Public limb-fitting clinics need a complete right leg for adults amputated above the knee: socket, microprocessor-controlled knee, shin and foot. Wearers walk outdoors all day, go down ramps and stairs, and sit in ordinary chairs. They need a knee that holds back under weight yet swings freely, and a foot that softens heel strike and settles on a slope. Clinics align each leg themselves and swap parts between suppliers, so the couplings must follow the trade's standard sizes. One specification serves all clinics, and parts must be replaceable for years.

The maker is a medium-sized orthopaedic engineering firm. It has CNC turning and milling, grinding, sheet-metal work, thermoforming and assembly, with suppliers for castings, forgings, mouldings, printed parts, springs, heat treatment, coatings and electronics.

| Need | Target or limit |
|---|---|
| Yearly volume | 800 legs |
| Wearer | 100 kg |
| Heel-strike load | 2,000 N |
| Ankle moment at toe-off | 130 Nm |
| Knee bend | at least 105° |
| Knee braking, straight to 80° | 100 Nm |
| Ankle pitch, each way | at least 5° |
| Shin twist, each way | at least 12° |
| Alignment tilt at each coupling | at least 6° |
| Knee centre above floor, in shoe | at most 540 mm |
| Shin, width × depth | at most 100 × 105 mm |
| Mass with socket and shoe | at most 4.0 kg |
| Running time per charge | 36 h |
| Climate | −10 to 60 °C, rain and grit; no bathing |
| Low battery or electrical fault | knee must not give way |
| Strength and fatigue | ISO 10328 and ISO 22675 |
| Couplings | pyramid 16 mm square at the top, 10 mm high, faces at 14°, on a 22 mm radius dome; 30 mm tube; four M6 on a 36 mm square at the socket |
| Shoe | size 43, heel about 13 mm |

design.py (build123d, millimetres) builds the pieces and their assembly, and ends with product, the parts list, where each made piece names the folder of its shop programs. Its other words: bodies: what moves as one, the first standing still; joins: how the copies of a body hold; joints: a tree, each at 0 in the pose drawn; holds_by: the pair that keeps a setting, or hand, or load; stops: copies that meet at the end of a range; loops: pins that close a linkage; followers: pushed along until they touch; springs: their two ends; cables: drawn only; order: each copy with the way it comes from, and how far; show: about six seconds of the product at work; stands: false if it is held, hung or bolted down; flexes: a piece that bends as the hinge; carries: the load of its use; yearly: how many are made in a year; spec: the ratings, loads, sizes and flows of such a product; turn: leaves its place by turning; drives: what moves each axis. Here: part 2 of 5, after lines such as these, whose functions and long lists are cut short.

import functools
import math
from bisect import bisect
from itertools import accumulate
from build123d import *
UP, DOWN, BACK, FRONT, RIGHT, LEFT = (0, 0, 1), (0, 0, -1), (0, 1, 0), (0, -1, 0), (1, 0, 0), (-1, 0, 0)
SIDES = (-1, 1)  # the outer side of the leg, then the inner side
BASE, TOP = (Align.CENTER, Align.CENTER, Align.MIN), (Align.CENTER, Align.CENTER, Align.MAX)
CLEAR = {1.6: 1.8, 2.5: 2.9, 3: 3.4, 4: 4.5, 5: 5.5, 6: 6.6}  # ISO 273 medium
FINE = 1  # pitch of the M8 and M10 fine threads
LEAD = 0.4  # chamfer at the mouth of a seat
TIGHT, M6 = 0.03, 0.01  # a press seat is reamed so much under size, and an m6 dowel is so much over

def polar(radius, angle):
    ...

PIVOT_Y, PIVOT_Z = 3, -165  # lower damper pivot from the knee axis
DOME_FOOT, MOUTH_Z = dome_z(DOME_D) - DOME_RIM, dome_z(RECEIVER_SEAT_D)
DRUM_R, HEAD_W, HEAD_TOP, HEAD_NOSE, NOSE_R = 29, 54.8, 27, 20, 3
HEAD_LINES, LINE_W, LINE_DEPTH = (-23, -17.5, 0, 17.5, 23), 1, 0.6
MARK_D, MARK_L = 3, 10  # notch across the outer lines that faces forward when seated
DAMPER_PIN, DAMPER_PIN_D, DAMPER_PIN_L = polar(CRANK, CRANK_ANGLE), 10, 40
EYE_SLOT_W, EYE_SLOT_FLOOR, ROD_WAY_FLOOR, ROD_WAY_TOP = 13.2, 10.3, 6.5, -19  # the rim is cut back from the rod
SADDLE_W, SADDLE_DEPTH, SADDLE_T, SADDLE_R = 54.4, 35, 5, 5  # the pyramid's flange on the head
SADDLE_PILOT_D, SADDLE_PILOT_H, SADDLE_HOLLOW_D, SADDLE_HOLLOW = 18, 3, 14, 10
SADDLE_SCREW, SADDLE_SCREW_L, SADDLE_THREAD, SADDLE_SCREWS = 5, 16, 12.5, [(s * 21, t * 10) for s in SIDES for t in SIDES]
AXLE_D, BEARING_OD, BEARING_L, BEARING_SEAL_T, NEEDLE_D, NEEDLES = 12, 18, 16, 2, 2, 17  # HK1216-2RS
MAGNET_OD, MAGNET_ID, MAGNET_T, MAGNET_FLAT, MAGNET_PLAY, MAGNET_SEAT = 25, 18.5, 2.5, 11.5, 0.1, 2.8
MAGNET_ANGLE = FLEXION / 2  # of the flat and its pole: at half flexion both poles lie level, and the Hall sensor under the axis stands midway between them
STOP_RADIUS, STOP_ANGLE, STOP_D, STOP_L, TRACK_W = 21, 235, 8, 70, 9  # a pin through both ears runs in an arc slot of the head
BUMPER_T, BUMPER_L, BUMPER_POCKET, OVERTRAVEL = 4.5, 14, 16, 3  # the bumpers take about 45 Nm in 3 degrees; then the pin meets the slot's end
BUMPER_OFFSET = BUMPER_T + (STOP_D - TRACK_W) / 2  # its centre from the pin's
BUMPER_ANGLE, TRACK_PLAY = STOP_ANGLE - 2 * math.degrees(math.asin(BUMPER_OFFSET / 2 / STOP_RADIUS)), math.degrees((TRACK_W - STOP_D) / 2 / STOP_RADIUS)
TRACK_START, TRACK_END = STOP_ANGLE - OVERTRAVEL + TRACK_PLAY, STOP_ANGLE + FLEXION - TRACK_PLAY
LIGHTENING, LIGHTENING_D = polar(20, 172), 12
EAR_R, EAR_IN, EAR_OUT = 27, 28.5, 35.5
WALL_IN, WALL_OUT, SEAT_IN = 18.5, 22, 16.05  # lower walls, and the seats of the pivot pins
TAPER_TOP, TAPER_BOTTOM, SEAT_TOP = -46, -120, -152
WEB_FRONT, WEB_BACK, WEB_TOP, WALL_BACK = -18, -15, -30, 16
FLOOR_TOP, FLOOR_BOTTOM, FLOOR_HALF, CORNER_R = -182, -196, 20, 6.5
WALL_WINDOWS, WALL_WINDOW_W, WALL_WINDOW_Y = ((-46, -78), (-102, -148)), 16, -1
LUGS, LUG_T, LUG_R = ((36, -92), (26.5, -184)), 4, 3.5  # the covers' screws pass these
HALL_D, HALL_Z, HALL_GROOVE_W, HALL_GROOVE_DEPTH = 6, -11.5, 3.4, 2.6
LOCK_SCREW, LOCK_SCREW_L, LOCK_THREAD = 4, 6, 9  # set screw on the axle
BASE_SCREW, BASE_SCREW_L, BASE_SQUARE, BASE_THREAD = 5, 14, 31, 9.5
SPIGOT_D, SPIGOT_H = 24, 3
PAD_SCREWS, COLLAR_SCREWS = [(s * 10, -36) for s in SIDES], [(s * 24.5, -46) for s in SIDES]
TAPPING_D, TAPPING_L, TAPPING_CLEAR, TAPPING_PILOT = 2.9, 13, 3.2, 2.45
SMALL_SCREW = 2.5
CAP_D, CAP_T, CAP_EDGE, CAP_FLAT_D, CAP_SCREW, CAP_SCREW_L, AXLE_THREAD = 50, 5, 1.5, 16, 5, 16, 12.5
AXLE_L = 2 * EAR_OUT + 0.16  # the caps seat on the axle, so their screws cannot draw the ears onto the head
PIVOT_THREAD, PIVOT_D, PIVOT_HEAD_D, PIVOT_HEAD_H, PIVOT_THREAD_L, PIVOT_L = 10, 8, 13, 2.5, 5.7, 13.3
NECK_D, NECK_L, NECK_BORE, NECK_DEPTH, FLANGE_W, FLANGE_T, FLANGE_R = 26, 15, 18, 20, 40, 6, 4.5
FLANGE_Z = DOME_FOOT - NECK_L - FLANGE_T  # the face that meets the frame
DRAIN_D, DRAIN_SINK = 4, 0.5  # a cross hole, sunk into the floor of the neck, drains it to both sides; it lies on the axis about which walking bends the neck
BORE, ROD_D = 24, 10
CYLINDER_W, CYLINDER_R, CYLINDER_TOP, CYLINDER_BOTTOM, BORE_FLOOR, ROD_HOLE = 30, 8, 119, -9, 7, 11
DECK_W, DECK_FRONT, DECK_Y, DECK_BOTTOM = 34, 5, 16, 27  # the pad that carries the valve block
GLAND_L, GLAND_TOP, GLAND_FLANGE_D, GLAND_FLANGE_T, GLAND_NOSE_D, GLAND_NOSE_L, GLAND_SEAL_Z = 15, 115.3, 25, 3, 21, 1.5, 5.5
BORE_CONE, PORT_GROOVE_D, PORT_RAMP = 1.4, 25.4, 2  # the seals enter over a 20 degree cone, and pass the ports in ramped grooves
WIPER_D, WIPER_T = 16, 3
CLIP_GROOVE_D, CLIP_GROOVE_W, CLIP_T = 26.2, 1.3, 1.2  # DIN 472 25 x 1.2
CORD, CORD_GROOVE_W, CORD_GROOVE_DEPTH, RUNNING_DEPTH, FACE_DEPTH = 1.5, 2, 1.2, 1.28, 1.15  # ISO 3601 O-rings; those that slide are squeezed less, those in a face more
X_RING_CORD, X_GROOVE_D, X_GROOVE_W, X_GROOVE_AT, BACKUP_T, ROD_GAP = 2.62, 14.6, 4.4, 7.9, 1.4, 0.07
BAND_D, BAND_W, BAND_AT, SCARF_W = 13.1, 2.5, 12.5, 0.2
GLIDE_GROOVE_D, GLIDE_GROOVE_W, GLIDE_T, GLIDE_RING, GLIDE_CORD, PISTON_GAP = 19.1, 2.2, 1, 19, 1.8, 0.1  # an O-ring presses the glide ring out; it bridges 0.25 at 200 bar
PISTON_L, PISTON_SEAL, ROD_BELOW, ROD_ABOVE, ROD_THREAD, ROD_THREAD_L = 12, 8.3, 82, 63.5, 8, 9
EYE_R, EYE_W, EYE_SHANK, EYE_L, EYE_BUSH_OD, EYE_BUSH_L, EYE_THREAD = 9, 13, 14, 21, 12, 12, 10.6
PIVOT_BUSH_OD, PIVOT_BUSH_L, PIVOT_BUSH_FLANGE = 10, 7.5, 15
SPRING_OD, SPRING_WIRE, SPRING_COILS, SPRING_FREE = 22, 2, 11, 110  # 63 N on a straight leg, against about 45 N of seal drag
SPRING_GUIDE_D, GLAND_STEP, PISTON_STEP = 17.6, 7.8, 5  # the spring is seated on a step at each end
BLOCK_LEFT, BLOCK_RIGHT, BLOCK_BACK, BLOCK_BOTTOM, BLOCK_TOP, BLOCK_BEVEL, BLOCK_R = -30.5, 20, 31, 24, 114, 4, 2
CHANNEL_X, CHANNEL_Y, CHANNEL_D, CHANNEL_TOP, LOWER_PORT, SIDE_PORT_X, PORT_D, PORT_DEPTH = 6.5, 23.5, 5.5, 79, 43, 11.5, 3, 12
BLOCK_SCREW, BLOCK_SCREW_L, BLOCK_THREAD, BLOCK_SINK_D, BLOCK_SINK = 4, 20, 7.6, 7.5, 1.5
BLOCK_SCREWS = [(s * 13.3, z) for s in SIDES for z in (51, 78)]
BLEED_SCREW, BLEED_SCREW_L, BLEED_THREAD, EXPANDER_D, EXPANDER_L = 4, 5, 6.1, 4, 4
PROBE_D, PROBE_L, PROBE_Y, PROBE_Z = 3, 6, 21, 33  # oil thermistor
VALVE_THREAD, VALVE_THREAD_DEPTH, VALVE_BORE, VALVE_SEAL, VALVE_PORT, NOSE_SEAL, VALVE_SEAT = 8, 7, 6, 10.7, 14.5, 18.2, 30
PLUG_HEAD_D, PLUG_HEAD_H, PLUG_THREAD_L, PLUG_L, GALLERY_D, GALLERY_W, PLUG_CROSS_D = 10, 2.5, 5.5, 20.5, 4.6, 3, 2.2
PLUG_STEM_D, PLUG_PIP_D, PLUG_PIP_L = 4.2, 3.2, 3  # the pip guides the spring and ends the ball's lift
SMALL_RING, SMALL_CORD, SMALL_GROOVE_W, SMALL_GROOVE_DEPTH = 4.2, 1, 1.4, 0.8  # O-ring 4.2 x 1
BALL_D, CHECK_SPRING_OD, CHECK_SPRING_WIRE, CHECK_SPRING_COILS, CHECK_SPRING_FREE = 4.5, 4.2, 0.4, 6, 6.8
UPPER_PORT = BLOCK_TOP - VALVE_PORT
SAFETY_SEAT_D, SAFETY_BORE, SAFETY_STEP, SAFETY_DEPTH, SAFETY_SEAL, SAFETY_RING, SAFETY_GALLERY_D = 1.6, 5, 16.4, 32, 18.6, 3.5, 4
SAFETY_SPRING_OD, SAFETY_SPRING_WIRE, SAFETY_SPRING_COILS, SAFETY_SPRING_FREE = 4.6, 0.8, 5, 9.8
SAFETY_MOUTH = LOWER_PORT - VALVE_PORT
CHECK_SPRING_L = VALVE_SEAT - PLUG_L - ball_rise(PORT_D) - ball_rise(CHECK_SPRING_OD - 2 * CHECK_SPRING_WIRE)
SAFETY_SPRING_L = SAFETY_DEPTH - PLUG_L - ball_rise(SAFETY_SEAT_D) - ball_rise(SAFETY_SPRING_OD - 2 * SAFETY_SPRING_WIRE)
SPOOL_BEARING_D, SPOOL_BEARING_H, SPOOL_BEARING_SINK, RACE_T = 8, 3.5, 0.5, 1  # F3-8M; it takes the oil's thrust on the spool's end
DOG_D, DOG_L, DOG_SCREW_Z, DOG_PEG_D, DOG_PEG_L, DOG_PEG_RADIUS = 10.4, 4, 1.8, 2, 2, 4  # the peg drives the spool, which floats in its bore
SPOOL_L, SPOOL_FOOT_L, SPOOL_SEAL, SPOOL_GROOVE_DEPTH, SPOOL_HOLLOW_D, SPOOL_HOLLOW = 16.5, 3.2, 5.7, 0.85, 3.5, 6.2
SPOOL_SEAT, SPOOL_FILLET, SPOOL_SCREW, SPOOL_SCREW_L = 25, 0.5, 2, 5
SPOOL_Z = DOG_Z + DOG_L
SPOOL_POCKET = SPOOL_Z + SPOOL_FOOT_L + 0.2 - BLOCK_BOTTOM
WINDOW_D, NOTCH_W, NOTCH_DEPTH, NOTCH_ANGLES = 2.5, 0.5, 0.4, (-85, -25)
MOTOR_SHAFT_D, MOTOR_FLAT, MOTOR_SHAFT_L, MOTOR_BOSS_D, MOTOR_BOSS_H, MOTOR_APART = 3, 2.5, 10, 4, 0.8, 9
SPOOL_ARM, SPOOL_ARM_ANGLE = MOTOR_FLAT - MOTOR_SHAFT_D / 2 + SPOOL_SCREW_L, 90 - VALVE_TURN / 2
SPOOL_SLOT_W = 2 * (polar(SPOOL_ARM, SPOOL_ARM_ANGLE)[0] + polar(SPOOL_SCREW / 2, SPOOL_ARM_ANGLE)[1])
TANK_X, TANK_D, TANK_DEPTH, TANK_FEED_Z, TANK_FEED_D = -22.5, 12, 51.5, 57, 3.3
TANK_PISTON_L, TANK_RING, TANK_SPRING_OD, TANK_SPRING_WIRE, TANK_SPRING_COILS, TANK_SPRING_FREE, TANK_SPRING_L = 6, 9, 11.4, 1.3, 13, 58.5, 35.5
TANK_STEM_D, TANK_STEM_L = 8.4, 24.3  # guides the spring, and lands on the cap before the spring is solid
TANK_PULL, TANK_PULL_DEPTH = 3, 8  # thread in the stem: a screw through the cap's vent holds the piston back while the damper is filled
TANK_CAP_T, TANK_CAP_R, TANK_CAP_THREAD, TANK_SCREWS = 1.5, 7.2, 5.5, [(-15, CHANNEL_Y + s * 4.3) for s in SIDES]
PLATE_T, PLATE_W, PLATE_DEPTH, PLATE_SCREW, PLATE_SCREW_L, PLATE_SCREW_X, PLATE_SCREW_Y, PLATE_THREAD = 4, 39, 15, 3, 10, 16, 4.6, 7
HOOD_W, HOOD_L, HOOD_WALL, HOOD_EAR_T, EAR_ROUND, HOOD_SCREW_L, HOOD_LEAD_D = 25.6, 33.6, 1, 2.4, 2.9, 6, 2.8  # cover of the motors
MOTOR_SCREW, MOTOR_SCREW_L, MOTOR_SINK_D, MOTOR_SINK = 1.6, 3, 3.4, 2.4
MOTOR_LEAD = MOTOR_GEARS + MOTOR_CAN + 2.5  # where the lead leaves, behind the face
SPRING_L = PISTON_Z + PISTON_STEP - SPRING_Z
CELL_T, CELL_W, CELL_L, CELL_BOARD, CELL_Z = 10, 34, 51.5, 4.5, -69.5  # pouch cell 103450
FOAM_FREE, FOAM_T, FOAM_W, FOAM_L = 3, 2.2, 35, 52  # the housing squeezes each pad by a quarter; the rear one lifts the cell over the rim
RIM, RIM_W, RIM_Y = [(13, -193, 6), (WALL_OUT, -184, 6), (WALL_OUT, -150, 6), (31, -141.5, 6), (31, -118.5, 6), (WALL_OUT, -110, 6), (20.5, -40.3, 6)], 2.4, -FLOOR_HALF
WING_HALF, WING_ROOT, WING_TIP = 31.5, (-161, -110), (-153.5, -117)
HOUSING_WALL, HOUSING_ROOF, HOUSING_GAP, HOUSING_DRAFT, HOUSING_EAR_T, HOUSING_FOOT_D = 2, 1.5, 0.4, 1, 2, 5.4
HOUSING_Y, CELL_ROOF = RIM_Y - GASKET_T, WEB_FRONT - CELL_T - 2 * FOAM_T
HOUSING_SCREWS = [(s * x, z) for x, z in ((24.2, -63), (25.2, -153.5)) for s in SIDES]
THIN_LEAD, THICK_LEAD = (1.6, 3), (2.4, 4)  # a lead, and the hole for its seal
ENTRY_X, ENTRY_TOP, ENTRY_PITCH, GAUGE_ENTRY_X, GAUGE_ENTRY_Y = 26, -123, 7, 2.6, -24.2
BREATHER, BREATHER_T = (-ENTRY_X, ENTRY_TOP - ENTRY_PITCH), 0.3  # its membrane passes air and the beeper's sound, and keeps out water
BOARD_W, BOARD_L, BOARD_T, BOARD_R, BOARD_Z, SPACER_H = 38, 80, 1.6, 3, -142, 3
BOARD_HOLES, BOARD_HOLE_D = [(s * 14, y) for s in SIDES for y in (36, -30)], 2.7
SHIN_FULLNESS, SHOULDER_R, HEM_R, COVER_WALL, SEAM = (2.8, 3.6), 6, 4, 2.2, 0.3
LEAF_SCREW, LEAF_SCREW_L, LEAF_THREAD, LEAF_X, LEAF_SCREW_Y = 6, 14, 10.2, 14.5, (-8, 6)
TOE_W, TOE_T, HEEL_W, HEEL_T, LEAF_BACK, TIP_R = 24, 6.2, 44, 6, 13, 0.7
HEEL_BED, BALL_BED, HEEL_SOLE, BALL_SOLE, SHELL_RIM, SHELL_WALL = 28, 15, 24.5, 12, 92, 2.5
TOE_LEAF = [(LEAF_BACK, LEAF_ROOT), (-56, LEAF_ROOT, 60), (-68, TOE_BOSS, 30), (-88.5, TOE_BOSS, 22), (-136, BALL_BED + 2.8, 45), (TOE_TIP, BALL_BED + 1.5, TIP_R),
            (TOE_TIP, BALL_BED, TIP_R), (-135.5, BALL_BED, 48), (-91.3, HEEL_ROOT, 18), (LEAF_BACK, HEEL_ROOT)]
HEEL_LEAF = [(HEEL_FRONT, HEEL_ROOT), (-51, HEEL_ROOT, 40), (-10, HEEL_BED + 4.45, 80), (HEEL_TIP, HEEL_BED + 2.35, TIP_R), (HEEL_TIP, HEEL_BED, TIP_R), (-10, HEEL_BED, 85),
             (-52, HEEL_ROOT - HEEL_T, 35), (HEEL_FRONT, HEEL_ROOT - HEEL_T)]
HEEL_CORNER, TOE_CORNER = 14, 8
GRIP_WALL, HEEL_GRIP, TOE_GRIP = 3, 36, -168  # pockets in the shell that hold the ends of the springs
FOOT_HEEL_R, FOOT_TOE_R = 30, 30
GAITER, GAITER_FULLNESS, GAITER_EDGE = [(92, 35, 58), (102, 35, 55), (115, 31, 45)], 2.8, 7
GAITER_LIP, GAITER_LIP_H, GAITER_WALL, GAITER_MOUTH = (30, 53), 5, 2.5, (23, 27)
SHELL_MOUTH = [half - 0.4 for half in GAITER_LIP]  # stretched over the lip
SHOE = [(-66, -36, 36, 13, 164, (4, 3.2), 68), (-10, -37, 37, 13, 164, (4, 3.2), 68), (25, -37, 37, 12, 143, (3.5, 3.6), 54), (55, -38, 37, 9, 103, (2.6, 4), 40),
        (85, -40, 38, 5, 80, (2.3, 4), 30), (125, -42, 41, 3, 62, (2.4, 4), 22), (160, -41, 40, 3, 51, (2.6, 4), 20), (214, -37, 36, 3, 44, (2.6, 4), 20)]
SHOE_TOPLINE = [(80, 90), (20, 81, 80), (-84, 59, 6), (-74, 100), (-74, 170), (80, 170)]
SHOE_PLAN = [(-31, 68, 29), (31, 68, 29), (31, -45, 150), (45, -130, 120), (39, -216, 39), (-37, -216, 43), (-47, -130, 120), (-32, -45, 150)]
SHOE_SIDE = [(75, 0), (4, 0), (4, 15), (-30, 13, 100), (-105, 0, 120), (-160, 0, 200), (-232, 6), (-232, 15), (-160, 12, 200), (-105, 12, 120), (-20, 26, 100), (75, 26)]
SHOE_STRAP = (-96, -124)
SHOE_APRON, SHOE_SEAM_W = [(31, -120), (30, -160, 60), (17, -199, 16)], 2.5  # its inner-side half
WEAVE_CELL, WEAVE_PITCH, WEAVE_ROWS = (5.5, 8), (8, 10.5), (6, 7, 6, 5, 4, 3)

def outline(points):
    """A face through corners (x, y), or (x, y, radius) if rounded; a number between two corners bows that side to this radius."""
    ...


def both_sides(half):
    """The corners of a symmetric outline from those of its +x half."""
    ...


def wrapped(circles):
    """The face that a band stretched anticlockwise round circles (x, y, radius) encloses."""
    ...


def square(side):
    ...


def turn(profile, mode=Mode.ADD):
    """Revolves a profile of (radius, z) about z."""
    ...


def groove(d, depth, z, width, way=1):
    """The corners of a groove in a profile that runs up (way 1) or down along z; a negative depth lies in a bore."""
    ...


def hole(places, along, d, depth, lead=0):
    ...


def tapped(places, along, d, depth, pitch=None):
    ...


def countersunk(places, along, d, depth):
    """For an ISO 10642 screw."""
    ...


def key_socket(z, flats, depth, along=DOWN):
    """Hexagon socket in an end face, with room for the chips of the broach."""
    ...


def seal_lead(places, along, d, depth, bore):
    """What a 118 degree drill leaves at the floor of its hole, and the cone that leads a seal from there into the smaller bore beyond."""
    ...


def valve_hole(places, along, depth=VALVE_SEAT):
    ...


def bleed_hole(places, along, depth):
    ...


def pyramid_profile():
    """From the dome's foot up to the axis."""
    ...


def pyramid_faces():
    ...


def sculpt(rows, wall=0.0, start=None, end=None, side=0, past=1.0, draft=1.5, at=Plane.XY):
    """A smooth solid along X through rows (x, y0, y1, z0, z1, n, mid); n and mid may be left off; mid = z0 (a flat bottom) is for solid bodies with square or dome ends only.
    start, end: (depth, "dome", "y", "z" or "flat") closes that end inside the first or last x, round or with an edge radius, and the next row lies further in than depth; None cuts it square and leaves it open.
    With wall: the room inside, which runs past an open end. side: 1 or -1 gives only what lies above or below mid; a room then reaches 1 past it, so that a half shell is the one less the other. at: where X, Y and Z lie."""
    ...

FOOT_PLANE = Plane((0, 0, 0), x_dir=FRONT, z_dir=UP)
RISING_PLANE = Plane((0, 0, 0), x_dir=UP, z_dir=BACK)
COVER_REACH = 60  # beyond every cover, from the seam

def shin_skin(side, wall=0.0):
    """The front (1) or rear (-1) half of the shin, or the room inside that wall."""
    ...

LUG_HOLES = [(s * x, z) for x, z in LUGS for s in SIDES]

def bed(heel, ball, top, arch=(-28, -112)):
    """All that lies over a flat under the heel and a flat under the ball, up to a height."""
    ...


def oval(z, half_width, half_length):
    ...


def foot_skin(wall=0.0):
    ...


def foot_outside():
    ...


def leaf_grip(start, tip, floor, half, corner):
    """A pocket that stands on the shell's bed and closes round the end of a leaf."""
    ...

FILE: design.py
def foot_room():
    """The hollow for the springs, with the mouth that takes the ankle cover's lip."""
    with BuildPart() as room:
        add(foot_skin(SHELL_WALL) & bed(HEEL_BED, BALL_BED, SHELL_RIM - SHELL_WALL))
        extrude(oval(SHELL_RIM - SHELL_WALL, *SHELL_MOUTH), 2 * GAITER_LIP_H, dir=UP)
    heel, toe = leaf_grip(HEEL_GRIP, HEEL_LEAF[3], HEEL_BED, HEEL_W / 2, HEEL_CORNER), leaf_grip(TOE_GRIP, TOE_LEAF[5], BALL_BED, LEAF_X + TOE_W / 2, TOE_CORNER)
    return room.part - heel - toe


def make_foot_shell():
    with BuildPart() as shell:
        add(foot_outside())
        add(foot_room(), mode=Mode.SUBTRACT)
    return shell.part


def gaiter_skin(wall=0.0):
    rows = GAITER
    if wall:  # the room rises from the lip's bore
        rows = [(SHELL_RIM - GAITER_LIP_H, *GAITER_LIP), *[(z, GAITER_LIP[0] - k / 2, min(long, GAITER_LIP[1] - k)) for k, (z, _, long) in enumerate(rows[1:], 1)]]
    rows = [(z, -half, half, -long, long, GAITER_FULLNESS, 0) for z, half, long in rows]
    return sculpt(rows, wall, end=(GAITER_EDGE, "flat"), draft=0, at=RISING_PLANE)


GAITER_HOLE = Plane.XY.offset(GAITER[-1][0] - GAITER_EDGE) * SlotOverall(2 * GAITER_MOUTH[1], 2 * GAITER_MOUTH[0], rotation=90).face()


def make_ankle_cover():
    with BuildPart() as cover:
        add(gaiter_skin())
        extrude(oval(SHELL_RIM, *GAITER_LIP), GAITER_LIP_H, dir=DOWN)  # lip
        add(gaiter_skin(GAITER_WALL), mode=Mode.SUBTRACT)
        extrude(GAITER_HOLE, 2 * GAITER_EDGE, mode=Mode.SUBTRACT)
    return cover.part


def vamp():
    """The seam round the apron, and the strips of its weave."""
    with BuildSketch(Plane.XY.offset(SHOE[-1][6] + 5)) as relief:
        apron = outline(both_sides(SHOE_APRON))
        add(apron)
        add(Face(apron.outer_wire().offset_2d(-SHOE_SEAM_W)), mode=Mode.SUBTRACT)
        with Locations(*[((k - (count - 1) / 2) * WEAVE_PITCH[0], SHOE_STRAP[1] - (row + 0.7) * WEAVE_PITCH[1]) for row, count in enumerate(WEAVE_ROWS) for k in range(count)]):
            Rectangle(*WEAVE_CELL)
    return extrude(relief.sketch, 60, dir=UP, mode=Mode.PRIVATE)


def make_shoe():
    upper = lambda grown: sculpt(SHOE, -grown, (FOOT_HEEL_R + 4, "z"), (FOOT_TOE_R + 6, "dome"), draft=0, at=FOOT_PLANE)
    across = lambda points: extrude(Plane.YZ * outline(points), 70, both=True, mode=Mode.PRIVATE)
    with BuildPart() as shoe:
        add(upper(0) & bed(HEEL_SOLE - 3, BALL_SOLE - 2.5, 100))
        add(upper(1.5) & across([(SHOE_STRAP[0], 34), (SHOE_STRAP[0], 100), (SHOE_STRAP[1], 100), (SHOE_STRAP[1] + 6, 34)]))
        add(upper(1) & vamp())
        add(extrude(outline(SHOE_PLAN), 30, mode=Mode.PRIVATE) & across(SHOE_SIDE))
        add(foot_skin(-0.5) & bed(HEEL_SOLE, BALL_SOLE, 110), mode=Mode.SUBTRACT)
        add(across(SHOE_TOPLINE), mode=Mode.SUBTRACT)
    return shoe.part


# ======== Knee
HEAD_CIRCLES = [(0, 0, DRUM_R), (*DAMPER_PIN, HEAD_TOP - DAMPER_PIN[1]), (NOSE_R - HEAD_NOSE, HEAD_TOP - NOSE_R, NOSE_R)]


def arc_slot(radius, angles, width):
    return SlotArc(CenterArc((0, 0), radius, angles[0], angles[1] - angles[0]), width).face()


def flatted(d, flat):
    """A disc with a flat on its +x side."""
    half = math.sqrt(d**2 / 4 - flat**2)
    return Face(Wire([Edge.make_line((flat, -half), (flat, half)), Edge.make_three_point_arc((flat, half), (-d / 2, 0), (flat, -half))]))


TRACK, BUMPER_SEAT = arc_slot(STOP_RADIUS, (TRACK_START, TRACK_END), TRACK_W), arc_slot(STOP_RADIUS, (BUMPER_ANGLE, STOP_ANGLE + 10), TRACK_W)
ROD_WAY = Plane.XZ.offset(-ROD_WAY_FLOOR) * outline(both_sides([(EYE_SLOT_W / 2, -2 * DRUM_R), (EYE_SLOT_W / 2, ROD_WAY_TOP, 4.5)]))
MAGNET_FACE = flatted(MAGNET_OD + 2 * MAGNET_PLAY, MAGNET_FLAT + MAGNET_PLAY).rotate(Axis.Z, MAGNET_ANGLE)


def make_knee_head():
    half = HEAD_W / 2
    with BuildPart() as head:
        extrude(Plane.YZ * wrapped(HEAD_CIRCLES), half, both=True)
        for x in HEAD_LINES:
            with BuildSketch(Plane.YZ.offset(x)):
                Circle(2 * DRUM_R)
                add(wrapped([(y, z, r - LINE_DEPTH) for y, z, r in HEAD_CIRCLES]), mode=Mode.SUBTRACT)
            extrude(amount=LINE_W / 2, both=True, mode=Mode.SUBTRACT)
        with Locations((0, EYE_SLOT_FLOOR + DRUM_R, 0)):
            Box(EYE_SLOT_W, 2 * DRUM_R, 4 * DRUM_R, mode=Mode.SUBTRACT)
        extrude(ROD_WAY, DRUM_R, dir=BACK, mode=Mode.SUBTRACT)
        hole([(-half, *LIGHTENING)], RIGHT, LIGHTENING_D, HEAD_W)
        extrude(Plane.YZ * TRACK, half, both=True, mode=Mode.SUBTRACT)
        for s in SIDES:
            extrude(Plane.YZ.offset(s * half) * BUMPER_SEAT, BUMPER_POCKET, dir=(-s, 0, 0), mode=Mode.SUBTRACT)
            hole([(s * half, 0, LINE_DEPTH - DRUM_R - MARK_D / 2)], (-s, 0, 0), MARK_D, MARK_L)
        extrude(Plane.YZ.offset(-half) * MAGNET_FACE, MAGNET_SEAT, dir=RIGHT, mode=Mode.SUBTRACT)
        hole([(MAGNET_SEAT - half, 0, 0)], RIGHT, BEARING_OD - TIGHT, HEAD_W, LEAD)
        hole([(half, 0, 0)], LEFT, BEARING_OD - TIGHT, 1, LEAD)
        hole([(-half, *DAMPER_PIN)], RIGHT, DAMPER_PIN_D - TIGHT, HEAD_W, LEAD)
        hole([(0, 0, HEAD_TOP)], DOWN, SADDLE_PILOT_D, SADDLE_PILOT_H + 0.5, LEAD)
        tapped([(x, y, HEAD_TOP) for x, y in SADDLE_SCREWS], DOWN, SADDLE_SCREW, SADDLE_THREAD)
    return head.part


def thread_profile(d, pitch, root, tip):
    """An outside thread from its shoulder at z = root, with a relief, down to z = tip."""
    core = d / 2 - 0.8 * pitch
    return [(core, tip), (d / 2, tip + 0.8 * pitch), (d / 2, root - 1.6 * pitch), (core, root - 1.6 * pitch), (core, root)]


SADDLE = outline(both_sides([(SADDLE_W / 2, s * SADDLE_DEPTH / 2, SADDLE_R) for s in SIDES]))
SADDLE_REACH, SADDLE_Z = math.hypot(SADDLE_W / 2 - SADDLE_R, SADDLE_DEPTH / 2 - SADDLE_R) + SADDLE_R, DOME_FOOT - SADDLE_T
SADDLE_END, SADDLE_PILOT_R = SADDLE_Z - SADDLE_PILOT_H, SADDLE_PILOT_D / 2 - 0.03
KNEE_PYRAMID = [(0, SADDLE_END + SADDLE_HOLLOW), (SADDLE_HOLLOW_D / 2, SADDLE_END + SADDLE_HOLLOW), (SADDLE_HOLLOW_D / 2, SADDLE_END), (SADDLE_PILOT_R - 0.5, SADDLE_END),
                (SADDLE_PILOT_R, SADDLE_END + 0.5), (SADDLE_PILOT_R, SADDLE_Z), (SADDLE_REACH + 0.4, SADDLE_Z), (SADDLE_REACH + 0.4, DOME_FOOT), *pyramid_profile()]


def make_knee_pyramid():
    """Its pilot centres it on the head, and four screws hold it square to the knee."""
    with BuildPart() as pyramid:
        turn(KNEE_PYRAMID)
        pyramid_faces()
        extrude(SADDLE, -2 * SADDLE_END, both=True, mode=Mode.INTERSECT)
        countersunk([(x, y, DOME_FOOT) for x, y in SADDLE_SCREWS], DOWN, SADDLE_SCREW, SADDLE_T)
    return pyramid.part


def wall_x(z):
    """The frame's outer face at a height."""
    return EAR_OUT + (WALL_OUT - EAR_OUT) * min(max((z - TAPER_TOP) / (TAPER_BOTTOM - TAPER_TOP), 0), 1)


def ear_tangent(y, z, way):
    return polar(EAR_R, math.degrees(math.atan2(z, y) + way * math.acos(EAR_R / math.hypot(y, z))))


FRAME_SIDE = [(-FLOOR_HALF, FLOOR_BOTTOM), (FLOOR_HALF, FLOOR_BOTTOM), (FLOOR_HALF, FLOOR_TOP), (WALL_BACK, FLOOR_TOP), (WALL_BACK, WEB_TOP, 10), ear_tangent(WALL_BACK, WEB_TOP, 1),
              EAR_R, (0, EAR_R), EAR_R, ear_tangent(WEB_FRONT, WEB_TOP + 2, -1), (WEB_FRONT, WEB_TOP + 2, 10), (WEB_FRONT, FLOOR_TOP), (-FLOOR_HALF, FLOOR_TOP)]
FRAME_FRONT = both_sides([(WALL_OUT, FLOOR_BOTTOM), (WALL_OUT, TAPER_BOTTOM, 40), (EAR_OUT, TAPER_TOP, 40), (EAR_OUT, EAR_R + 1)])
FRAME_POCKET = both_sides([(SEAT_IN, FLOOR_TOP, CORNER_R), (SEAT_IN, SEAT_TOP, 10), (WALL_IN, SEAT_TOP + 7, 10), (WALL_IN, TAPER_BOTTOM, 40), (EAR_IN, TAPER_TOP, 40), (EAR_IN, EAR_R + 2)])
FRAME_FORK = both_sides([(EAR_IN, WEB_TOP, CORNER_R), (EAR_IN, EAR_R + 2)])
STOP_PIN, STOP_SEAT_D = polar(STOP_RADIUS, STOP_ANGLE), STOP_D + 0.03  # the axle caps keep the pin in
LOCK_X = (EAR_IN + EAR_OUT) / 2
WEB_THREADS = [*[(x, BOARD_Z + y) for x, y in BOARD_HOLES], *HOUSING_SCREWS]
WINGS = Plane.XZ.offset(-WEB_FRONT) * outline(both_sides([(WALL_OUT, WING_ROOT[0] - 4.5), (WALL_OUT, WING_ROOT[0], CORNER_R), *[(WING_HALF, z, 5) for z in WING_TIP],
                                                          (wall_x(WING_ROOT[1]), WING_ROOT[1], CORNER_R), (wall_x(WING_ROOT[1] + 4.5), WING_ROOT[1] + 4.5)]))
HALL_ENTRY, CHARGE_ENTRY, PROBE_ENTRY = THIN_ENTRIES = [(-ENTRY_X, ENTRY_TOP), (ENTRY_X, ENTRY_TOP), (ENTRY_X, ENTRY_TOP - ENTRY_PITCH)]
MOTOR_ENTRIES = [(s * ENTRY_X, ENTRY_TOP - 2 * ENTRY_PITCH) for s in SIDES]
GAUGE_ENTRIES = [(s * GAUGE_ENTRY_X, GAUGE_ENTRY_Y, RIM[0][1] + (RIM_W - HOUSING_WALL) / 2) for s in SIDES]


def rim_face(y, inset=0.0, half=RIM):
    """What the rim encloses, from so far inside its outer edge."""
    face = outline(both_sides(half))
    return Plane.XZ.offset(-y) * (Face(face.outer_wire().offset_2d(-inset)) if inset else face)


RIM_POCKET = rim_face(RIM_Y, RIM_W, [(WALL_OUT, FLOOR_TOP - RIM_W, 6), *RIM[2:]])  # it ends over the threads in the floor


def lug_faces():
    """The lugs as seen from the front, each blended into its wall."""
    faces = []
    for x, z in LUGS:
        foot = 2.2 + 0.6 * (x + LUG_R - wall_x(z))
        flank = [(wall_x(z + way * run) - sunk, z + way * run, *r) for way in SIDES for run, sunk, *r in ((foot + 4.8, 2), (foot + 4.8, 0), (foot, 0, CORNER_R))]
        lug = [*flank[:3], (x + LUG_R, z - 2.3, LUG_R), (x + LUG_R, z + 2.3, LUG_R), *flank[:2:-1]]
        faces += [Plane.XZ * outline([(s * p[0], *p[1:]) for p in lug]) for s in SIDES]
    return faces


def slot(across, top, bottom, width):
    """An upright slot between two heights."""
    return (Pos(across, (top + bottom) / 2) * SlotOverall(top - bottom, width, rotation=90, mode=Mode.PRIVATE)).face()


WALL_SLOTS = [Plane.YZ * slot(WALL_WINDOW_Y, *ends, WALL_WINDOW_W) for ends in WALL_WINDOWS]
HALL_WAY = Plane.YZ.offset(-EAR_OUT) * slot(0, HALL_Z, WALL_WINDOWS[0][0] - 8, HALL_GROOVE_W)


def make_shin_frame():
    with BuildPart() as frame:
        extrude(Plane.YZ * outline(FRAME_SIDE), EAR_OUT + 1, both=True)
        extrude(Plane.XZ * outline(FRAME_FRONT), 2 * EAR_R, both=True, mode=Mode.INTERSECT)
        for lug in lug_faces():
            extrude(lug, LUG_T / 2, both=True)
        extrude(WINGS, WEB_BACK - WEB_FRONT, dir=BACK)
        extrude(rim_face(RIM_Y), WEB_FRONT - RIM_Y, dir=BACK)
        extrude(RIM_POCKET, WEB_FRONT - RIM_Y, dir=BACK, mode=Mode.SUBTRACT)
        for places, d in ((THIN_ENTRIES, THIN_LEAD[1]), ([*MOTOR_ENTRIES, BREATHER], THICK_LEAD[1])):
            hole([(x, WEB_FRONT, z) for x, z in places], BACK, d, WEB_BACK - WEB_FRONT)
        extrude(Plane.XZ.offset(-WEB_BACK) * outline(FRAME_POCKET), 2 * EAR_R, dir=BACK, mode=Mode.SUBTRACT)
        extrude(Plane.XZ * outline(FRAME_FORK), 2 * EAR_R, both=True, mode=Mode.SUBTRACT)
        for window in WALL_SLOTS:
            extrude(window, EAR_OUT + 1, both=True, mode=Mode.SUBTRACT)
        extrude(HALL_WAY, HALL_GROOVE_DEPTH, dir=RIGHT, mode=Mode.SUBTRACT)
        hole([(-EAR_OUT, 0, HALL_Z)], RIGHT, HALL_D, EAR_OUT - EAR_IN)
        hole([(-EAR_OUT, 0, 0)], RIGHT, AXLE_D, 2 * EAR_OUT)
        hole([(EAR_OUT, 0, 0)], LEFT, AXLE_D, 1, LEAD)
        hole([(EAR_OUT, *STOP_PIN)], LEFT, STOP_SEAT_D, 2 * EAR_OUT, LEAD)
        hole([(-WALL_OUT, PIVOT_Y, PIVOT_Z)], RIGHT, PIVOT_THREAD, 2 * WALL_OUT)
        hole([(LOCK_X, 0, 0)], BACK, LOCK_SCREW, EAR_R)
        hole([(LOCK_X, AXLE_D / 2 + LOCK_THREAD, 0)], BACK, CLEAR[LOCK_SCREW], EAR_R)
        hole([(x, -LUG_T / 2, z) for x, z in LUG_HOLES], BACK, CLEAR[SMALL_SCREW], LUG_T)
        hole([(x, WEB_FRONT, z) for x, z in PAD_SCREWS + COLLAR_SCREWS], BACK, TAPPING_CLEAR, WEB_BACK - WEB_FRONT)
        hole([(x, WEB_FRONT, z) for x, z in WEB_THREADS], BACK, SMALL_SCREW, WEB_BACK - WEB_FRONT)
        hole([(0, 0, FLOOR_BOTTOM)], UP, SPIGOT_D, FLOOR_TOP - FLOOR_BOTTOM + CORNER_R, LEAD)
        tapped([(x, y, FLOOR_BOTTOM) for x, y in square(BASE_SQUARE)], UP, BASE_SCREW, BASE_THREAD)
    return frame.part


AXLE_R = AXLE_D / 2 - 0.005


def axle_profile(stock=0.0):
    """With stock for grinding, a side."""
    return [(0, 0), (AXLE_R - 0.5, 0), (AXLE_R + stock, 1 + 2 * stock), (AXLE_R + stock, AXLE_L - 1 - 2 * stock), (AXLE_R - 0.5, AXLE_L), (0, AXLE_L)]


def make_knee_axle():
    with BuildPart() as axle:
        turn(axle_profile())
        tapped([(0, 0, 0)], UP, CAP_SCREW, AXLE_THREAD)
        tapped([(0, 0, AXLE_L)], DOWN, CAP_SCREW, AXLE_THREAD)
    return axle.part


CAP_PROFILE = [(0, 0), (CAP_D / 2, 0), (CAP_D / 2, CAP_EDGE), 90, (CAP_FLAT_D / 2, CAP_T), (0, CAP_T)]


def make_axle_cap():
    with BuildPart() as cap:
        turn(CAP_PROFILE)
        countersunk([(0, 0, CAP_T)], DOWN, CAP_SCREW, CAP_T)
    return cap.part


PIVOT_KEY, PLUG_KEY, ROD_KEY = (4, 3), (3, 2.5), (5, 4)  # across flats, depth


def make_extension_bumper():  # 90 Shore A
    with BuildPart() as bumper:
        with BuildSketch():
            Circle(TRACK_W / 2 - 0.03)
            with Locations((BUMPER_OFFSET, 0)):
                Circle(STOP_D / 2, mode=Mode.SUBTRACT)
        extrude(amount=BUMPER_L)
    return bumper.part


PIVOT_PROFILE = [(0, -PIVOT_L), (PIVOT_D / 2 - 0.5, -PIVOT_L), (PIVOT_D / 2 - 0.015, 0.8 - PIVOT_L), (PIVOT_D / 2 - 0.015, -PIVOT_THREAD_L),
                 *thread_profile(PIVOT_THREAD, FINE, 0, -PIVOT_THREAD_L)[1:], (PIVOT_HEAD_D / 2, 0), (PIVOT_HEAD_D / 2, PIVOT_HEAD_H - 0.5),
                 (PIVOT_HEAD_D / 2 - 0.5, PIVOT_HEAD_H), (0, PIVOT_HEAD_H)]


def make_pivot_pin():
    with BuildPart() as pin:
        turn(PIVOT_PROFILE)
        key_socket(PIVOT_HEAD_H, *PIVOT_KEY)
    return pin.part


FLANGE_REACH = math.sqrt(2) * (FLANGE_W / 2 - FLANGE_R) + FLANGE_R
SPIGOT_Z = FLANGE_Z - SPIGOT_H
DRAIN = (NECK_D / 2, 0, SPIGOT_Z + NECK_DEPTH + DRAIN_SINK - DRAIN_D / 2)
SENSING_BASE = [(0, SPIGOT_Z + NECK_DEPTH), (NECK_BORE / 2, SPIGOT_Z + NECK_DEPTH), (NECK_BORE / 2, SPIGOT_Z), (SPIGOT_D / 2 - 0.5, SPIGOT_Z), (SPIGOT_D / 2 - 0.02, SPIGOT_Z + 0.5),
                (SPIGOT_D / 2 - 0.02, FLANGE_Z), (FLANGE_REACH + 0.5, FLANGE_Z), (FLANGE_REACH + 0.5, FLANGE_Z + FLANGE_T), (NECK_D / 2, FLANGE_Z + FLANGE_T),
                (NECK_D / 2, DOME_FOOT), *pyramid_profile()]


def make_sensing_base():
    with BuildPart() as base:
        turn(SENSING_BASE)
        pyramid_faces()
        extrude(outline([(*p, FLANGE_R) for p in square(FLANGE_W)]), -2 * SPIGOT_Z, both=True, mode=Mode.INTERSECT)
        hole([(x, y, FLANGE_Z) for x, y in square(BASE_SQUARE)], UP, CLEAR[BASE_SCREW], FLANGE_T)
        hole([DRAIN], LEFT, DRAIN_D, NECK_D)
    return base.part


# ======== Damper
# Damper and ankle, once closed, are filled under vacuum with ISO VG 10 oil through their two bleed screws each; the oil is not drawn
PORTS = [*[(x, LOWER_PORT) for x in (-SIDE_PORT_X, 0, SIDE_PORT_X)], *[(s * CHANNEL_X, UPPER_PORT) for s in SIDES]]
CHANNELS = [(s * CHANNEL_X, CHANNEL_Y) for s in SIDES]  # flexion, extension
GLAND_SEAT = GLAND_TOP - GLAND_FLANGE_T
BORE_LEDGE, BORE_ROUGH = 1, 23.5  # where the reamer stops
CYLINDER_REAR = both_sides([(CYLINDER_W / 2, CYLINDER_BOTTOM), (CYLINDER_W / 2, DECK_BOTTOM - 4, 10), (DECK_W / 2, DECK_BOTTOM), (DECK_W / 2, CYLINDER_TOP)])
BORE_WALL = [(BORE / 2, BORE_FLOOR + BORE_LEDGE),
             *[corner for z in (LOWER_PORT, UPPER_PORT) for corner in ((BORE / 2, z - PORT_D / 2 - PORT_RAMP), (PORT_GROOVE_D / 2, z - PORT_D / 2),
                                                                      (PORT_GROOVE_D / 2, z + PORT_D / 2), (BORE / 2, z + PORT_D / 2 + PORT_RAMP))],
             (BORE / 2, GLAND_SEAT - BORE_CONE), (GLAND_FLANGE_D / 2, GLAND_SEAT), (GLAND_FLANGE_D / 2, CYLINDER_TOP - LEAD), (GLAND_FLANGE_D / 2 + LEAD, CYLINDER_TOP)]

def make_damper_cylinder():
    half = CYLINDER_W / 2
    with BuildPart() as cylinder:
        extrude(Plane.XY.offset(CYLINDER_BOTTOM) * outline(both_sides([(half, -half, CYLINDER_R), (half, half)])), CYLINDER_TOP - CYLINDER_BOTTOM)
        extrude(Plane.XZ.offset(-DECK_FRONT) * outline(CYLINDER_REAR), half - DECK_FRONT, dir=BACK)
        extrude(Plane.XY.offset(DECK_BOTTOM) * outline(both_sides([(DECK_W / 2, DECK_FRONT), (DECK_W / 2, DECK_Y)])), CYLINDER_TOP - DECK_BOTTOM)
        hole([(0, 0, BORE_FLOOR)], UP, BORE_ROUGH, BORE_LEDGE)
        turn([(0, BORE_FLOOR + BORE_LEDGE), *BORE_WALL, (0, CYLINDER_TOP)], Mode.SUBTRACT)
        hole([(0, 0, GLAND_TOP)], UP, CLIP_GROOVE_D, CLIP_GROOVE_W)
        hole([(0, 0, CYLINDER_BOTTOM)], UP, ROD_HOLE, BORE_FLOOR - CYLINDER_BOTTOM)
        for s in SIDES:
            hole([(s * half, 0, 0)], (-s, 0, 0), PIVOT_BUSH_OD, half, LEAD)
        hole([(x, DECK_Y, z) for x, z in PORTS], FRONT, PORT_D, PORT_DEPTH)
        tapped([(x, DECK_Y, z) for x, z in BLOCK_SCREWS], FRONT, BLOCK_SCREW, BLOCK_THREAD)
    return cylinder.part


GLAND_R, GUIDE_R, GLAND_RIM = BORE / 2 - 0.03, ROD_D / 2 + ROD_GAP, GLAND_FLANGE_D / 2 - 0.1
GLAND_NOSE = [(GLAND_NOSE_D / 2, 0), (GLAND_NOSE_D / 2, GLAND_NOSE_L), (GLAND_R - 0.3, GLAND_NOSE_L), (GLAND_R, GLAND_NOSE_L + 0.8),
              *groove(2 * GLAND_R, CORD_GROOVE_DEPTH - 0.03, GLAND_SEAL_Z, CORD_GROOVE_W)]
GLAND_BORE = [(GUIDE_R + 0.3, GLAND_L), (GUIDE_R, GLAND_L - 0.5), *groove(2 * GUIDE_R, GUIDE_R - BAND_D / 2, BAND_AT, BAND_W, -1),
              *groove(2 * GUIDE_R, GUIDE_R - X_GROOVE_D / 2, X_GROOVE_AT, X_GROOVE_W, -1), (GUIDE_R, WIPER_T), (WIPER_D / 2, WIPER_T), (WIPER_D / 2, 0.3), (WIPER_D / 2 + 0.3, 0)]  # from the dry face
LOWER_GLAND = [*GLAND_NOSE, (GLAND_R, GLAND_L - GLAND_STEP), (SPRING_GUIDE_D / 2, GLAND_L - GLAND_STEP), (SPRING_GUIDE_D / 2, GLAND_L - 0.5), (SPRING_GUIDE_D / 2 - 0.5, GLAND_L), *GLAND_BORE]
UPPER_GLAND = [*GLAND_NOSE, (GLAND_R, GLAND_L - GLAND_FLANGE_T - BORE_CONE), (GLAND_RIM, GLAND_L - GLAND_FLANGE_T - 0.2), (GLAND_RIM, GLAND_L),
               *[(r, GLAND_L - depth) for r, depth in GLAND_BORE[::-1]]]


def make_lower_gland():
    with BuildPart() as gland:
        turn(LOWER_GLAND)
    return gland.part


def make_upper_gland():
    with BuildPart() as gland:
        turn(UPPER_GLAND)
    return gland.part


ROD_SHOULDER, ROD_R, PISTON_R = PISTON_L + ROD_ABOVE, ROD_D / 2 - 0.005, BORE / 2 - PISTON_GAP


def rod_profile(stock=0.0):
    """With stock for grinding the rod, a side."""
    r = ROD_R + stock
    stud = [(x, 2 * ROD_SHOULDER - z) for x, z in thread_profile(ROD_THREAD, FINE, ROD_SHOULDER, ROD_SHOULDER - ROD_THREAD_L)[::-1]]
    return [(0, -ROD_BELOW), (ROD_R - 0.6, -ROD_BELOW), (r, 1.5 + 2.5 * stock - ROD_BELOW), (r, 0), (SPRING_GUIDE_D / 2 - 0.5, 0), (SPRING_GUIDE_D / 2, 0.5),
            (SPRING_GUIDE_D / 2, PISTON_STEP), (PISTON_R - 0.3, PISTON_STEP), (PISTON_R, PISTON_STEP + 0.8),
            *groove(2 * PISTON_R, PISTON_R - GLIDE_GROOVE_D / 2, PISTON_SEAL, GLIDE_GROOVE_W), (PISTON_R, PISTON_L - 0.8), (PISTON_R - 0.3, PISTON_L), (r, PISTON_L),
            (r, ROD_SHOULDER - 0.6 - 2.4 * stock), (ROD_R - 0.25, ROD_SHOULDER), *stud, (0, ROD_SHOULDER + ROD_THREAD_L)]


def make_piston_rod():
    with BuildPart() as rod:
        turn(rod_profile())
        key_socket(-ROD_BELOW, *ROD_KEY, UP)  # holds the rod while its eye is tightened
    return rod.part


EYE_CIRCLES = [(0, 0, EYE_R), *[(s * (EYE_SHANK / 2 - 0.5), 0.5 - EYE_L, 0.5) for s in SIDES]]


def make_rod_eye():
    with BuildPart() as eye:
        extrude(Plane.YZ * wrapped(EYE_CIRCLES), EYE_W / 2, both=True)
        hole([(EYE_W / 2, 0, 0)], LEFT, EYE_BUSH_OD, EYE_W, LEAD)
        tapped([(0, 0, -EYE_L)], UP, ROD_THREAD, EYE_THREAD, FINE)
    return eye.part


def coil(outside, wire, length):
    with BuildPart() as spring:
        Cylinder(outside / 2, length, align=BASE)
        Cylinder(outside / 2 - wire, length, align=BASE, mode=Mode.SUBTRACT)
    return spring.part


def make_extension_spring():
    return coil(SPRING_OD, SPRING_WIRE, SPRING_L)


def make_check_spring():
    return coil(CHECK_SPRING_OD, CHECK_SPRING_WIRE, CHECK_SPRING_L)


def make_relief_spring():
    return coil(SAFETY_SPRING_OD, SAFETY_SPRING_WIRE, SAFETY_SPRING_L)


PLATE_SCREWS, HOOD_SCREWS = ([(s * PLATE_SCREW_X, CHANNEL_Y + way * s * PLATE_SCREW_Y) for s in SIDES] for way in (1, -1))
MOTOR_SCREWS = [(x, y + s * MOTOR_APART / 2) for x, y in CHANNELS for s in SIDES]
PORT_SEAL_D = SMALL_RING + 2 * SMALL_CORD
BLOCK_FACE = Plane.XZ.offset(-DECK_Y) * outline([(BLOCK_RIGHT, BLOCK_BOTTOM, 1), (BLOCK_RIGHT, BLOCK_TOP, 1), (BLOCK_LEFT, BLOCK_TOP, 0.5), (BLOCK_LEFT, BLOCK_BOTTOM, 1)])
PLATE_FACE = outline(both_sides([(PLATE_W / 2, CHANNEL_Y + s * PLATE_DEPTH / 2, BLOCK_R) for s in SIDES]))
SPOOL_SLOTS = [Pos(x, y) * outline(both_sides([(SPOOL_SLOT_W / 2, -SPOOL_SLOT_W / 2, 3.5), (SPOOL_SLOT_W / 2, SPOOL_ARM + 0.3, 3.5)])) for x, y in CHANNELS]
TANK, SAFETY = (TANK_X, CHANNEL_Y, BLOCK_TOP), (TANK_X, CHANNEL_Y, SAFETY_MOUTH)
EXPANDERS, BLEEDS = [(BLOCK_LEFT, CHANNEL_Y, z) for z in (LOWER_PORT, TANK_FEED_Z)], [(BLOCK_RIGHT, CHANNEL_Y, z) for z in (LOWER_PORT, UPPER_PORT)]
PROBE = (BLOCK_RIGHT, PROBE_Y, PROBE_Z)


def make_valve_block():
    """The three lower ports feed a gallery that passes both spools and ends at the relief valve. Each channel runs on from a spool through a check ball to an upper port.
    Reservoir and relief valve open into the flexion channel between its spool and its ball, where the pressure is low on both strokes."""
    with BuildPart() as block:
        extrude(BLOCK_FACE, BLOCK_BACK - DECK_Y, dir=BACK)
        valve_hole([(x, y, BLOCK_TOP) for x, y in CHANNELS], DOWN)
        below = [(x, y, BLOCK_BOTTOM) for x, y in CHANNELS]
        for pocket in SPOOL_SLOTS:
            extrude(Plane.XY.offset(BLOCK_BOTTOM) * pocket, SPOOL_POCKET, mode=Mode.SUBTRACT)
        hole([(x, y, z + SPOOL_POCKET) for x, y, z in below], UP, VALVE_BORE, SPOOL_SEAT - SPOOL_POCKET, LEAD)
        hole(below, UP, CHANNEL_D, CHANNEL_TOP - BLOCK_BOTTOM)
        hole(below, UP, PORT_D, BLOCK_TOP - BLOCK_BOTTOM)
        hole([(x, DECK_Y, z) for x, z in PORTS], BACK, PORT_D, CHANNEL_Y - DECK_Y)
        hole([(x, DECK_Y, z) for x, z in PORTS], BACK, PORT_SEAL_D, SMALL_GROOVE_DEPTH)
        hole([(x, DECK_Y, z) for x, z in BLOCK_SCREWS], BACK, CLEAR[BLOCK_SCREW], BLOCK_BACK - DECK_Y)
        hole([(x, BLOCK_BACK, z) for x, z in BLOCK_SCREWS], FRONT, BLOCK_SINK_D, BLOCK_SINK)
        tapped([(x, y, BLOCK_BOTTOM) for x, y in PLATE_SCREWS], UP, PLATE_SCREW, PLATE_THREAD)
        hole([TANK], DOWN, TANK_D, TANK_DEPTH, LEAD)
        tapped([(x, y, BLOCK_TOP) for x, y in TANK_SCREWS], DOWN, SMALL_SCREW, TANK_CAP_THREAD)
        hole([SAFETY], DOWN, PLUG_HEAD_D + 0.5, SAFETY_MOUTH - BLOCK_BOTTOM)
        valve_hole([SAFETY], UP, SAFETY_STEP)
        hole([SAFETY], UP, SAFETY_BORE, SAFETY_DEPTH)
        seal_lead([SAFETY], UP, VALVE_BORE - 0.1, SAFETY_STEP, SAFETY_BORE)
        hole([SAFETY], UP, TANK_FEED_D, BLOCK_TOP - TANK_DEPTH - SAFETY_MOUTH)
        hole(EXPANDERS, RIGHT, PORT_D, -CHANNEL_X - BLOCK_LEFT)
        hole(EXPANDERS, RIGHT, EXPANDER_D, EXPANDER_L)  # each expander stands on the step
        bleed_hole(BLEEDS[:1], LEFT, BLOCK_RIGHT + CHANNEL_X)
        bleed_hole(BLEEDS[1:], LEFT, BLOCK_RIGHT - CHANNEL_X)
        hole([PROBE], LEFT, PROBE_D + 0.1, PROBE_L)
        bevel = [(BLOCK_LEFT, BLOCK_BACK), (BLOCK_LEFT, BLOCK_BACK - BLOCK_BEVEL), (BLOCK_LEFT + BLOCK_BEVEL, BLOCK_BACK)]  # clears the rear cover
        extrude(outline(bevel), BLOCK_TOP, mode=Mode.SUBTRACT)
    return block.part


def make_motor_plate():
    with BuildPart() as plate:
        extrude(PLATE_FACE, PLATE_T, dir=DOWN)
        hole([(x, y, 0) for x, y in CHANNELS], DOWN, MOTOR_BOSS_D + 0.2, PLATE_T)
        hole([(x, y, 0) for x, y in CHANNELS], DOWN, SPOOL_BEARING_D + 0.1, SPOOL_BEARING_SINK)
        hole([(x, y, 0) for x, y in PLATE_SCREWS], DOWN, CLEAR[PLATE_SCREW], PLATE_T)
        hole([(x, y, 0) for x, y in MOTOR_SCREWS], DOWN, CLEAR[MOTOR_SCREW], PLATE_T)
        hole([(x, y, 0) for x, y in MOTOR_SCREWS], DOWN, MOTOR_SINK_D, MOTOR_SINK)
        hole([(x, y, 0) for x, y in HOOD_SCREWS], DOWN, SMALL_SCREW, PLATE_T)
    return plate.part


def make_motor_cover():
    """Keeps water and grit from the gears and encoders. Its rim and the two leads are sealed with silicone, which is not drawn"""
    with BuildPart() as cover:
        with BuildSketch():
            with Locations((0, CHANNEL_Y)):
                RectangleRounded(HOOD_W, PLATE_DEPTH, HOOD_WALL + 0.5)
        extrude(amount=-HOOD_L)
        with BuildSketch():
            for x, y in HOOD_SCREWS:
                with Locations((x / 2, y)):
                    SlotCenterToCenter(abs(x), 2 * EAR_ROUND)
        extrude(amount=-HOOD_EAR_T)
        with BuildSketch():
            with Locations((0, CHANNEL_Y)):
                RectangleRounded(HOOD_W - 2 * HOOD_WALL, PLATE_DEPTH - 2 * HOOD_WALL, 0.5)
        extrude(amount=HOOD_WALL - HOOD_L, mode=Mode.SUBTRACT)
        hole([(x, y, 0) for x, y in HOOD_SCREWS], DOWN, CLEAR[SMALL_SCREW], HOOD_EAR_T)
        hole([(-HOOD_W / 2, CHANNEL_Y, -MOTOR_LEAD)], RIGHT, HOOD_LEAD_D, HOOD_W)
    return cover.part


def make_reservoir_cap():
    with BuildPart() as cap:
        extrude(wrapped([(TANK_X, CHANNEL_Y, TANK_CAP_R), *[(x, y, EAR_ROUND - 0.05) for x, y in TANK_SCREWS]]), TANK_CAP_T, dir=UP)
        hole([(x, y, 0) for x, y in TANK_SCREWS], UP, CLEAR[SMALL_SCREW], TANK_CAP_T)
        hole([(TANK_X, CHANNEL_Y, 0)], UP, CLEAR[TANK_PULL], TANK_CAP_T)  # vent
    return cap.part


TANK_PISTON_D = TANK_D - 0.12  # acetal grows more than the block


def tank_piston_profile(stem):
    return [(0, -stem), (TANK_STEM_D / 2 - 0.5, -stem), (TANK_STEM_D / 2, 0.5 - stem), (TANK_STEM_D / 2, 0), (TANK_PISTON_D / 2, 0),
            *groove(TANK_PISTON_D, RUNNING_DEPTH - 0.06, TANK_PISTON_L / 2, CORD_GROOVE_W), (TANK_PISTON_D / 2, TANK_PISTON_L - 0.9), (TANK_PISTON_D / 2 - 0.3, TANK_PISTON_L),
            (0, TANK_PISTON_L)]


def tank_piston(stem):
    with BuildPart() as piston:
        turn(tank_piston_profile(stem))
        tapped([(0, 0, -stem)], UP, TANK_PULL, TANK_PULL_DEPTH)
    return piston.part


def make_reservoir_piston():
    return tank_piston(TANK_STEM_L)


def make_reservoir_spring():
    return coil(TANK_SPRING_OD, TANK_SPRING_WIRE, TANK_SPRING_L)


SLIDING = VALVE_BORE - 0.03  # plugs and needles in their reamed holes
SPOOL_D = VALVE_BORE - 0.01  # ground: the gap alone seals the shut window
SPOOL_ARM_WAY, PEG_ANGLE, WINDOW_Z = (*polar(1, SPOOL_ARM_ANGLE), 0), SPOOL_ARM_ANGLE + 180, LOWER_PORT - SPOOL_Z
PEG_SLOT = (Rot(0, 0, PEG_ANGLE) * Pos(DOG_PEG_RADIUS + 1, 0) * SlotCenterToCenter(3, DOG_PEG_D + 0.06)).face()
NOTCH_FLOOR = [polar(SPOOL_D / 2 - NOTCH_DEPTH * share, NOTCH_ANGLES[0] + (NOTCH_ANGLES[1] - NOTCH_ANGLES[0]) * share) for share in (-0.3, 0.5, 1.2)]  # it runs out at both ends


def spool_profile(stock=0.0):
    """With stock for grinding, a side."""
    r = SPOOL_D / 2 + stock
    return [(0, 0), (DOG_D / 2, 0), (DOG_D / 2, SPOOL_FOOT_L), (r, SPOOL_FOOT_L, SPOOL_FILLET), *groove(2 * r, SPOOL_GROOVE_DEPTH + stock, SPOOL_SEAL, SMALL_GROOVE_W),
            (r, SPOOL_L - 0.5 - 1.7 * stock), (SPOOL_D / 2 - 0.3, SPOOL_L), (0, SPOOL_L)]


def notch_faces():
    outside = [tuple(2 * v for v in p) for p in NOTCH_FLOOR]
    notch = Face(Wire([Edge.make_three_point_arc(*NOTCH_FLOOR), *Wire.make_polygon([NOTCH_FLOOR[2], *outside[::-1], NOTCH_FLOOR[0]], close=False).edges()]))
    return [notch.rotate(Axis.Z, angle) for angle in (0, 180)]


def make_valve_spool():
    with BuildPart() as spool:
        turn(spool_profile())
        extrude(PEG_SLOT, DOG_PEG_L + 0.3, dir=UP, mode=Mode.SUBTRACT)
        hole([(0, 0, SPOOL_L)], DOWN, SPOOL_HOLLOW_D, SPOOL_HOLLOW)
        hole([(-VALVE_BORE, 0, WINDOW_Z)], RIGHT, WINDOW_D, 2 * VALVE_BORE)
        for notch in notch_faces():
            extrude(Plane.XY.offset(WINDOW_Z) * notch, NOTCH_W / 2, both=True, mode=Mode.SUBTRACT)
    return spool.part


def make_valve_dog():
    with BuildPart() as dog:
        Cylinder(DOG_D / 2, DOG_L, align=BASE)
        with Locations((*polar(DOG_PEG_RADIUS, PEG_ANGLE), DOG_L)):
            Cylinder(DOG_PEG_D / 2, DOG_PEG_L, align=BASE)
        hole([(0, 0, 0)], UP, MOTOR_SHAFT_D + 0.02, DOG_L)
        hole([(0, 0, DOG_SCREW_Z)], SPOOL_ARM_WAY, SPOOL_SCREW, DOG_D)
    return dog.part


PLUG_HOLLOW, PLUG_NECK_Z = PLUG_L - VALVE_PORT + GALLERY_W / 2, GALLERY_W / 2 - VALVE_PORT
PLUG_SHANK = [(SLIDING / 2, PLUG_NECK_Z), *groove(SLIDING, SMALL_GROOVE_DEPTH, -VALVE_SEAL, SMALL_GROOVE_W), (SLIDING / 2, -PLUG_THREAD_L),
              *thread_profile(VALVE_THREAD, FINE, 0, -PLUG_THREAD_L), (PLUG_HEAD_D / 2, 0), (PLUG_HEAD_D / 2, PLUG_HEAD_H - 0.5), (PLUG_HEAD_D / 2 - 0.5, PLUG_HEAD_H), (0, PLUG_HEAD_H)]
PLUG_PROFILE = [(0, -PLUG_L - PLUG_PIP_L), (PLUG_PIP_D / 2 - 0.4, -PLUG_L - PLUG_PIP_L), (PLUG_PIP_D / 2, 0.4 - PLUG_L - PLUG_PIP_L), (PLUG_PIP_D / 2, -PLUG_L), (PLUG_STEM_D / 2, -PLUG_L),
                (PLUG_STEM_D / 2, PLUG_NECK_Z), *PLUG_SHANK]
# nose, its seal, gallery, seat, cross hole
SEAT_PLUG, RELIEF_PLUG = (SLIDING, NOSE_SEAL, GALLERY_D, PORT_D, PLUG_CROSS_D), (SAFETY_BORE - 0.03, SAFETY_SEAL, SAFETY_GALLERY_D, SAFETY_SEAT_D, SAFETY_SEAT_D)


def make_check_plug():
    """Its stem carries the spring, and the oil runs round it."""
    with BuildPart() as plug:
        turn(PLUG_PROFILE)
        key_socket(PLUG_HEAD_H, *PLUG_KEY)
    return plug.part


def hollow_profile(nose, seal_depth, gallery, *_):
    return [(0, -PLUG_L), (nose / 2 - 0.3, -PLUG_L), (nose / 2, 0.5 - PLUG_L), *groove(nose, SMALL_GROOVE_DEPTH, -seal_depth, SMALL_GROOVE_W),
            *groove(nose, (nose - gallery) / 2, -VALVE_PORT, GALLERY_W)[:3], *PLUG_SHANK]


def hollow_plug(sizes):
    """Its hollow nose is the ball's seat, and carries a second seal."""
    seat, cross = sizes[3:]
    with BuildPart() as plug:
        turn(hollow_profile(*sizes))
        hole([(0, 0, -PLUG_L)], UP, seat, PLUG_HOLLOW)
        hole([(-VALVE_BORE, 0, -VALVE_PORT)], RIGHT, cross, 2 * VALVE_BORE)
        key_socket(PLUG_HEAD_H, *PLUG_KEY)
    return plug.part


def make_seat_plug():
    return hollow_plug(SEAT_PLUG)


def make_relief_plug():
    return hollow_plug(RELIEF_PLUG)


# ======== Electrics
def make_control_board():
    with BuildPart() as board:
        with BuildSketch():
            RectangleRounded(BOARD_W, BOARD_L, BOARD_R)
            with Locations(*BOARD_HOLES):
                Circle(BOARD_HOLE_D / 2, mode=Mode.SUBTRACT)
        extrude(amount=BOARD_T)
    return board.part


def housing_skin(wall=0.0, roof=0.0):
    """The outside of the housing, or the room within that wall and roof. The roof is flat over the cell, and follows the front cover over the board."""
    flat, ramp = CELL_ROOF - HOUSING_ROOF + roof, CELL_Z - FOAM_L / 2 + (HOUSING_ROOF - roof) * math.tan(math.pi / 8)
    with BuildPart() as skin:
        extrude(rim_face(HOUSING_Y, (RIM_W - HOUSING_WALL) / 2 + wall), 2 * CELL_T, dir=FRONT, taper=HOUSING_DRAFT)
        add(shin_skin(1, COVER_WALL + HOUSING_GAP + roof), mode=Mode.INTERSECT)
        extrude(Plane.YZ * outline([(flat, 0), (flat, ramp, 1 + roof), (flat - CELL_T, ramp - CELL_T), (flat - CELL_T, 0)]), COVER_REACH, both=True, mode=Mode.SUBTRACT)
    return skin.part
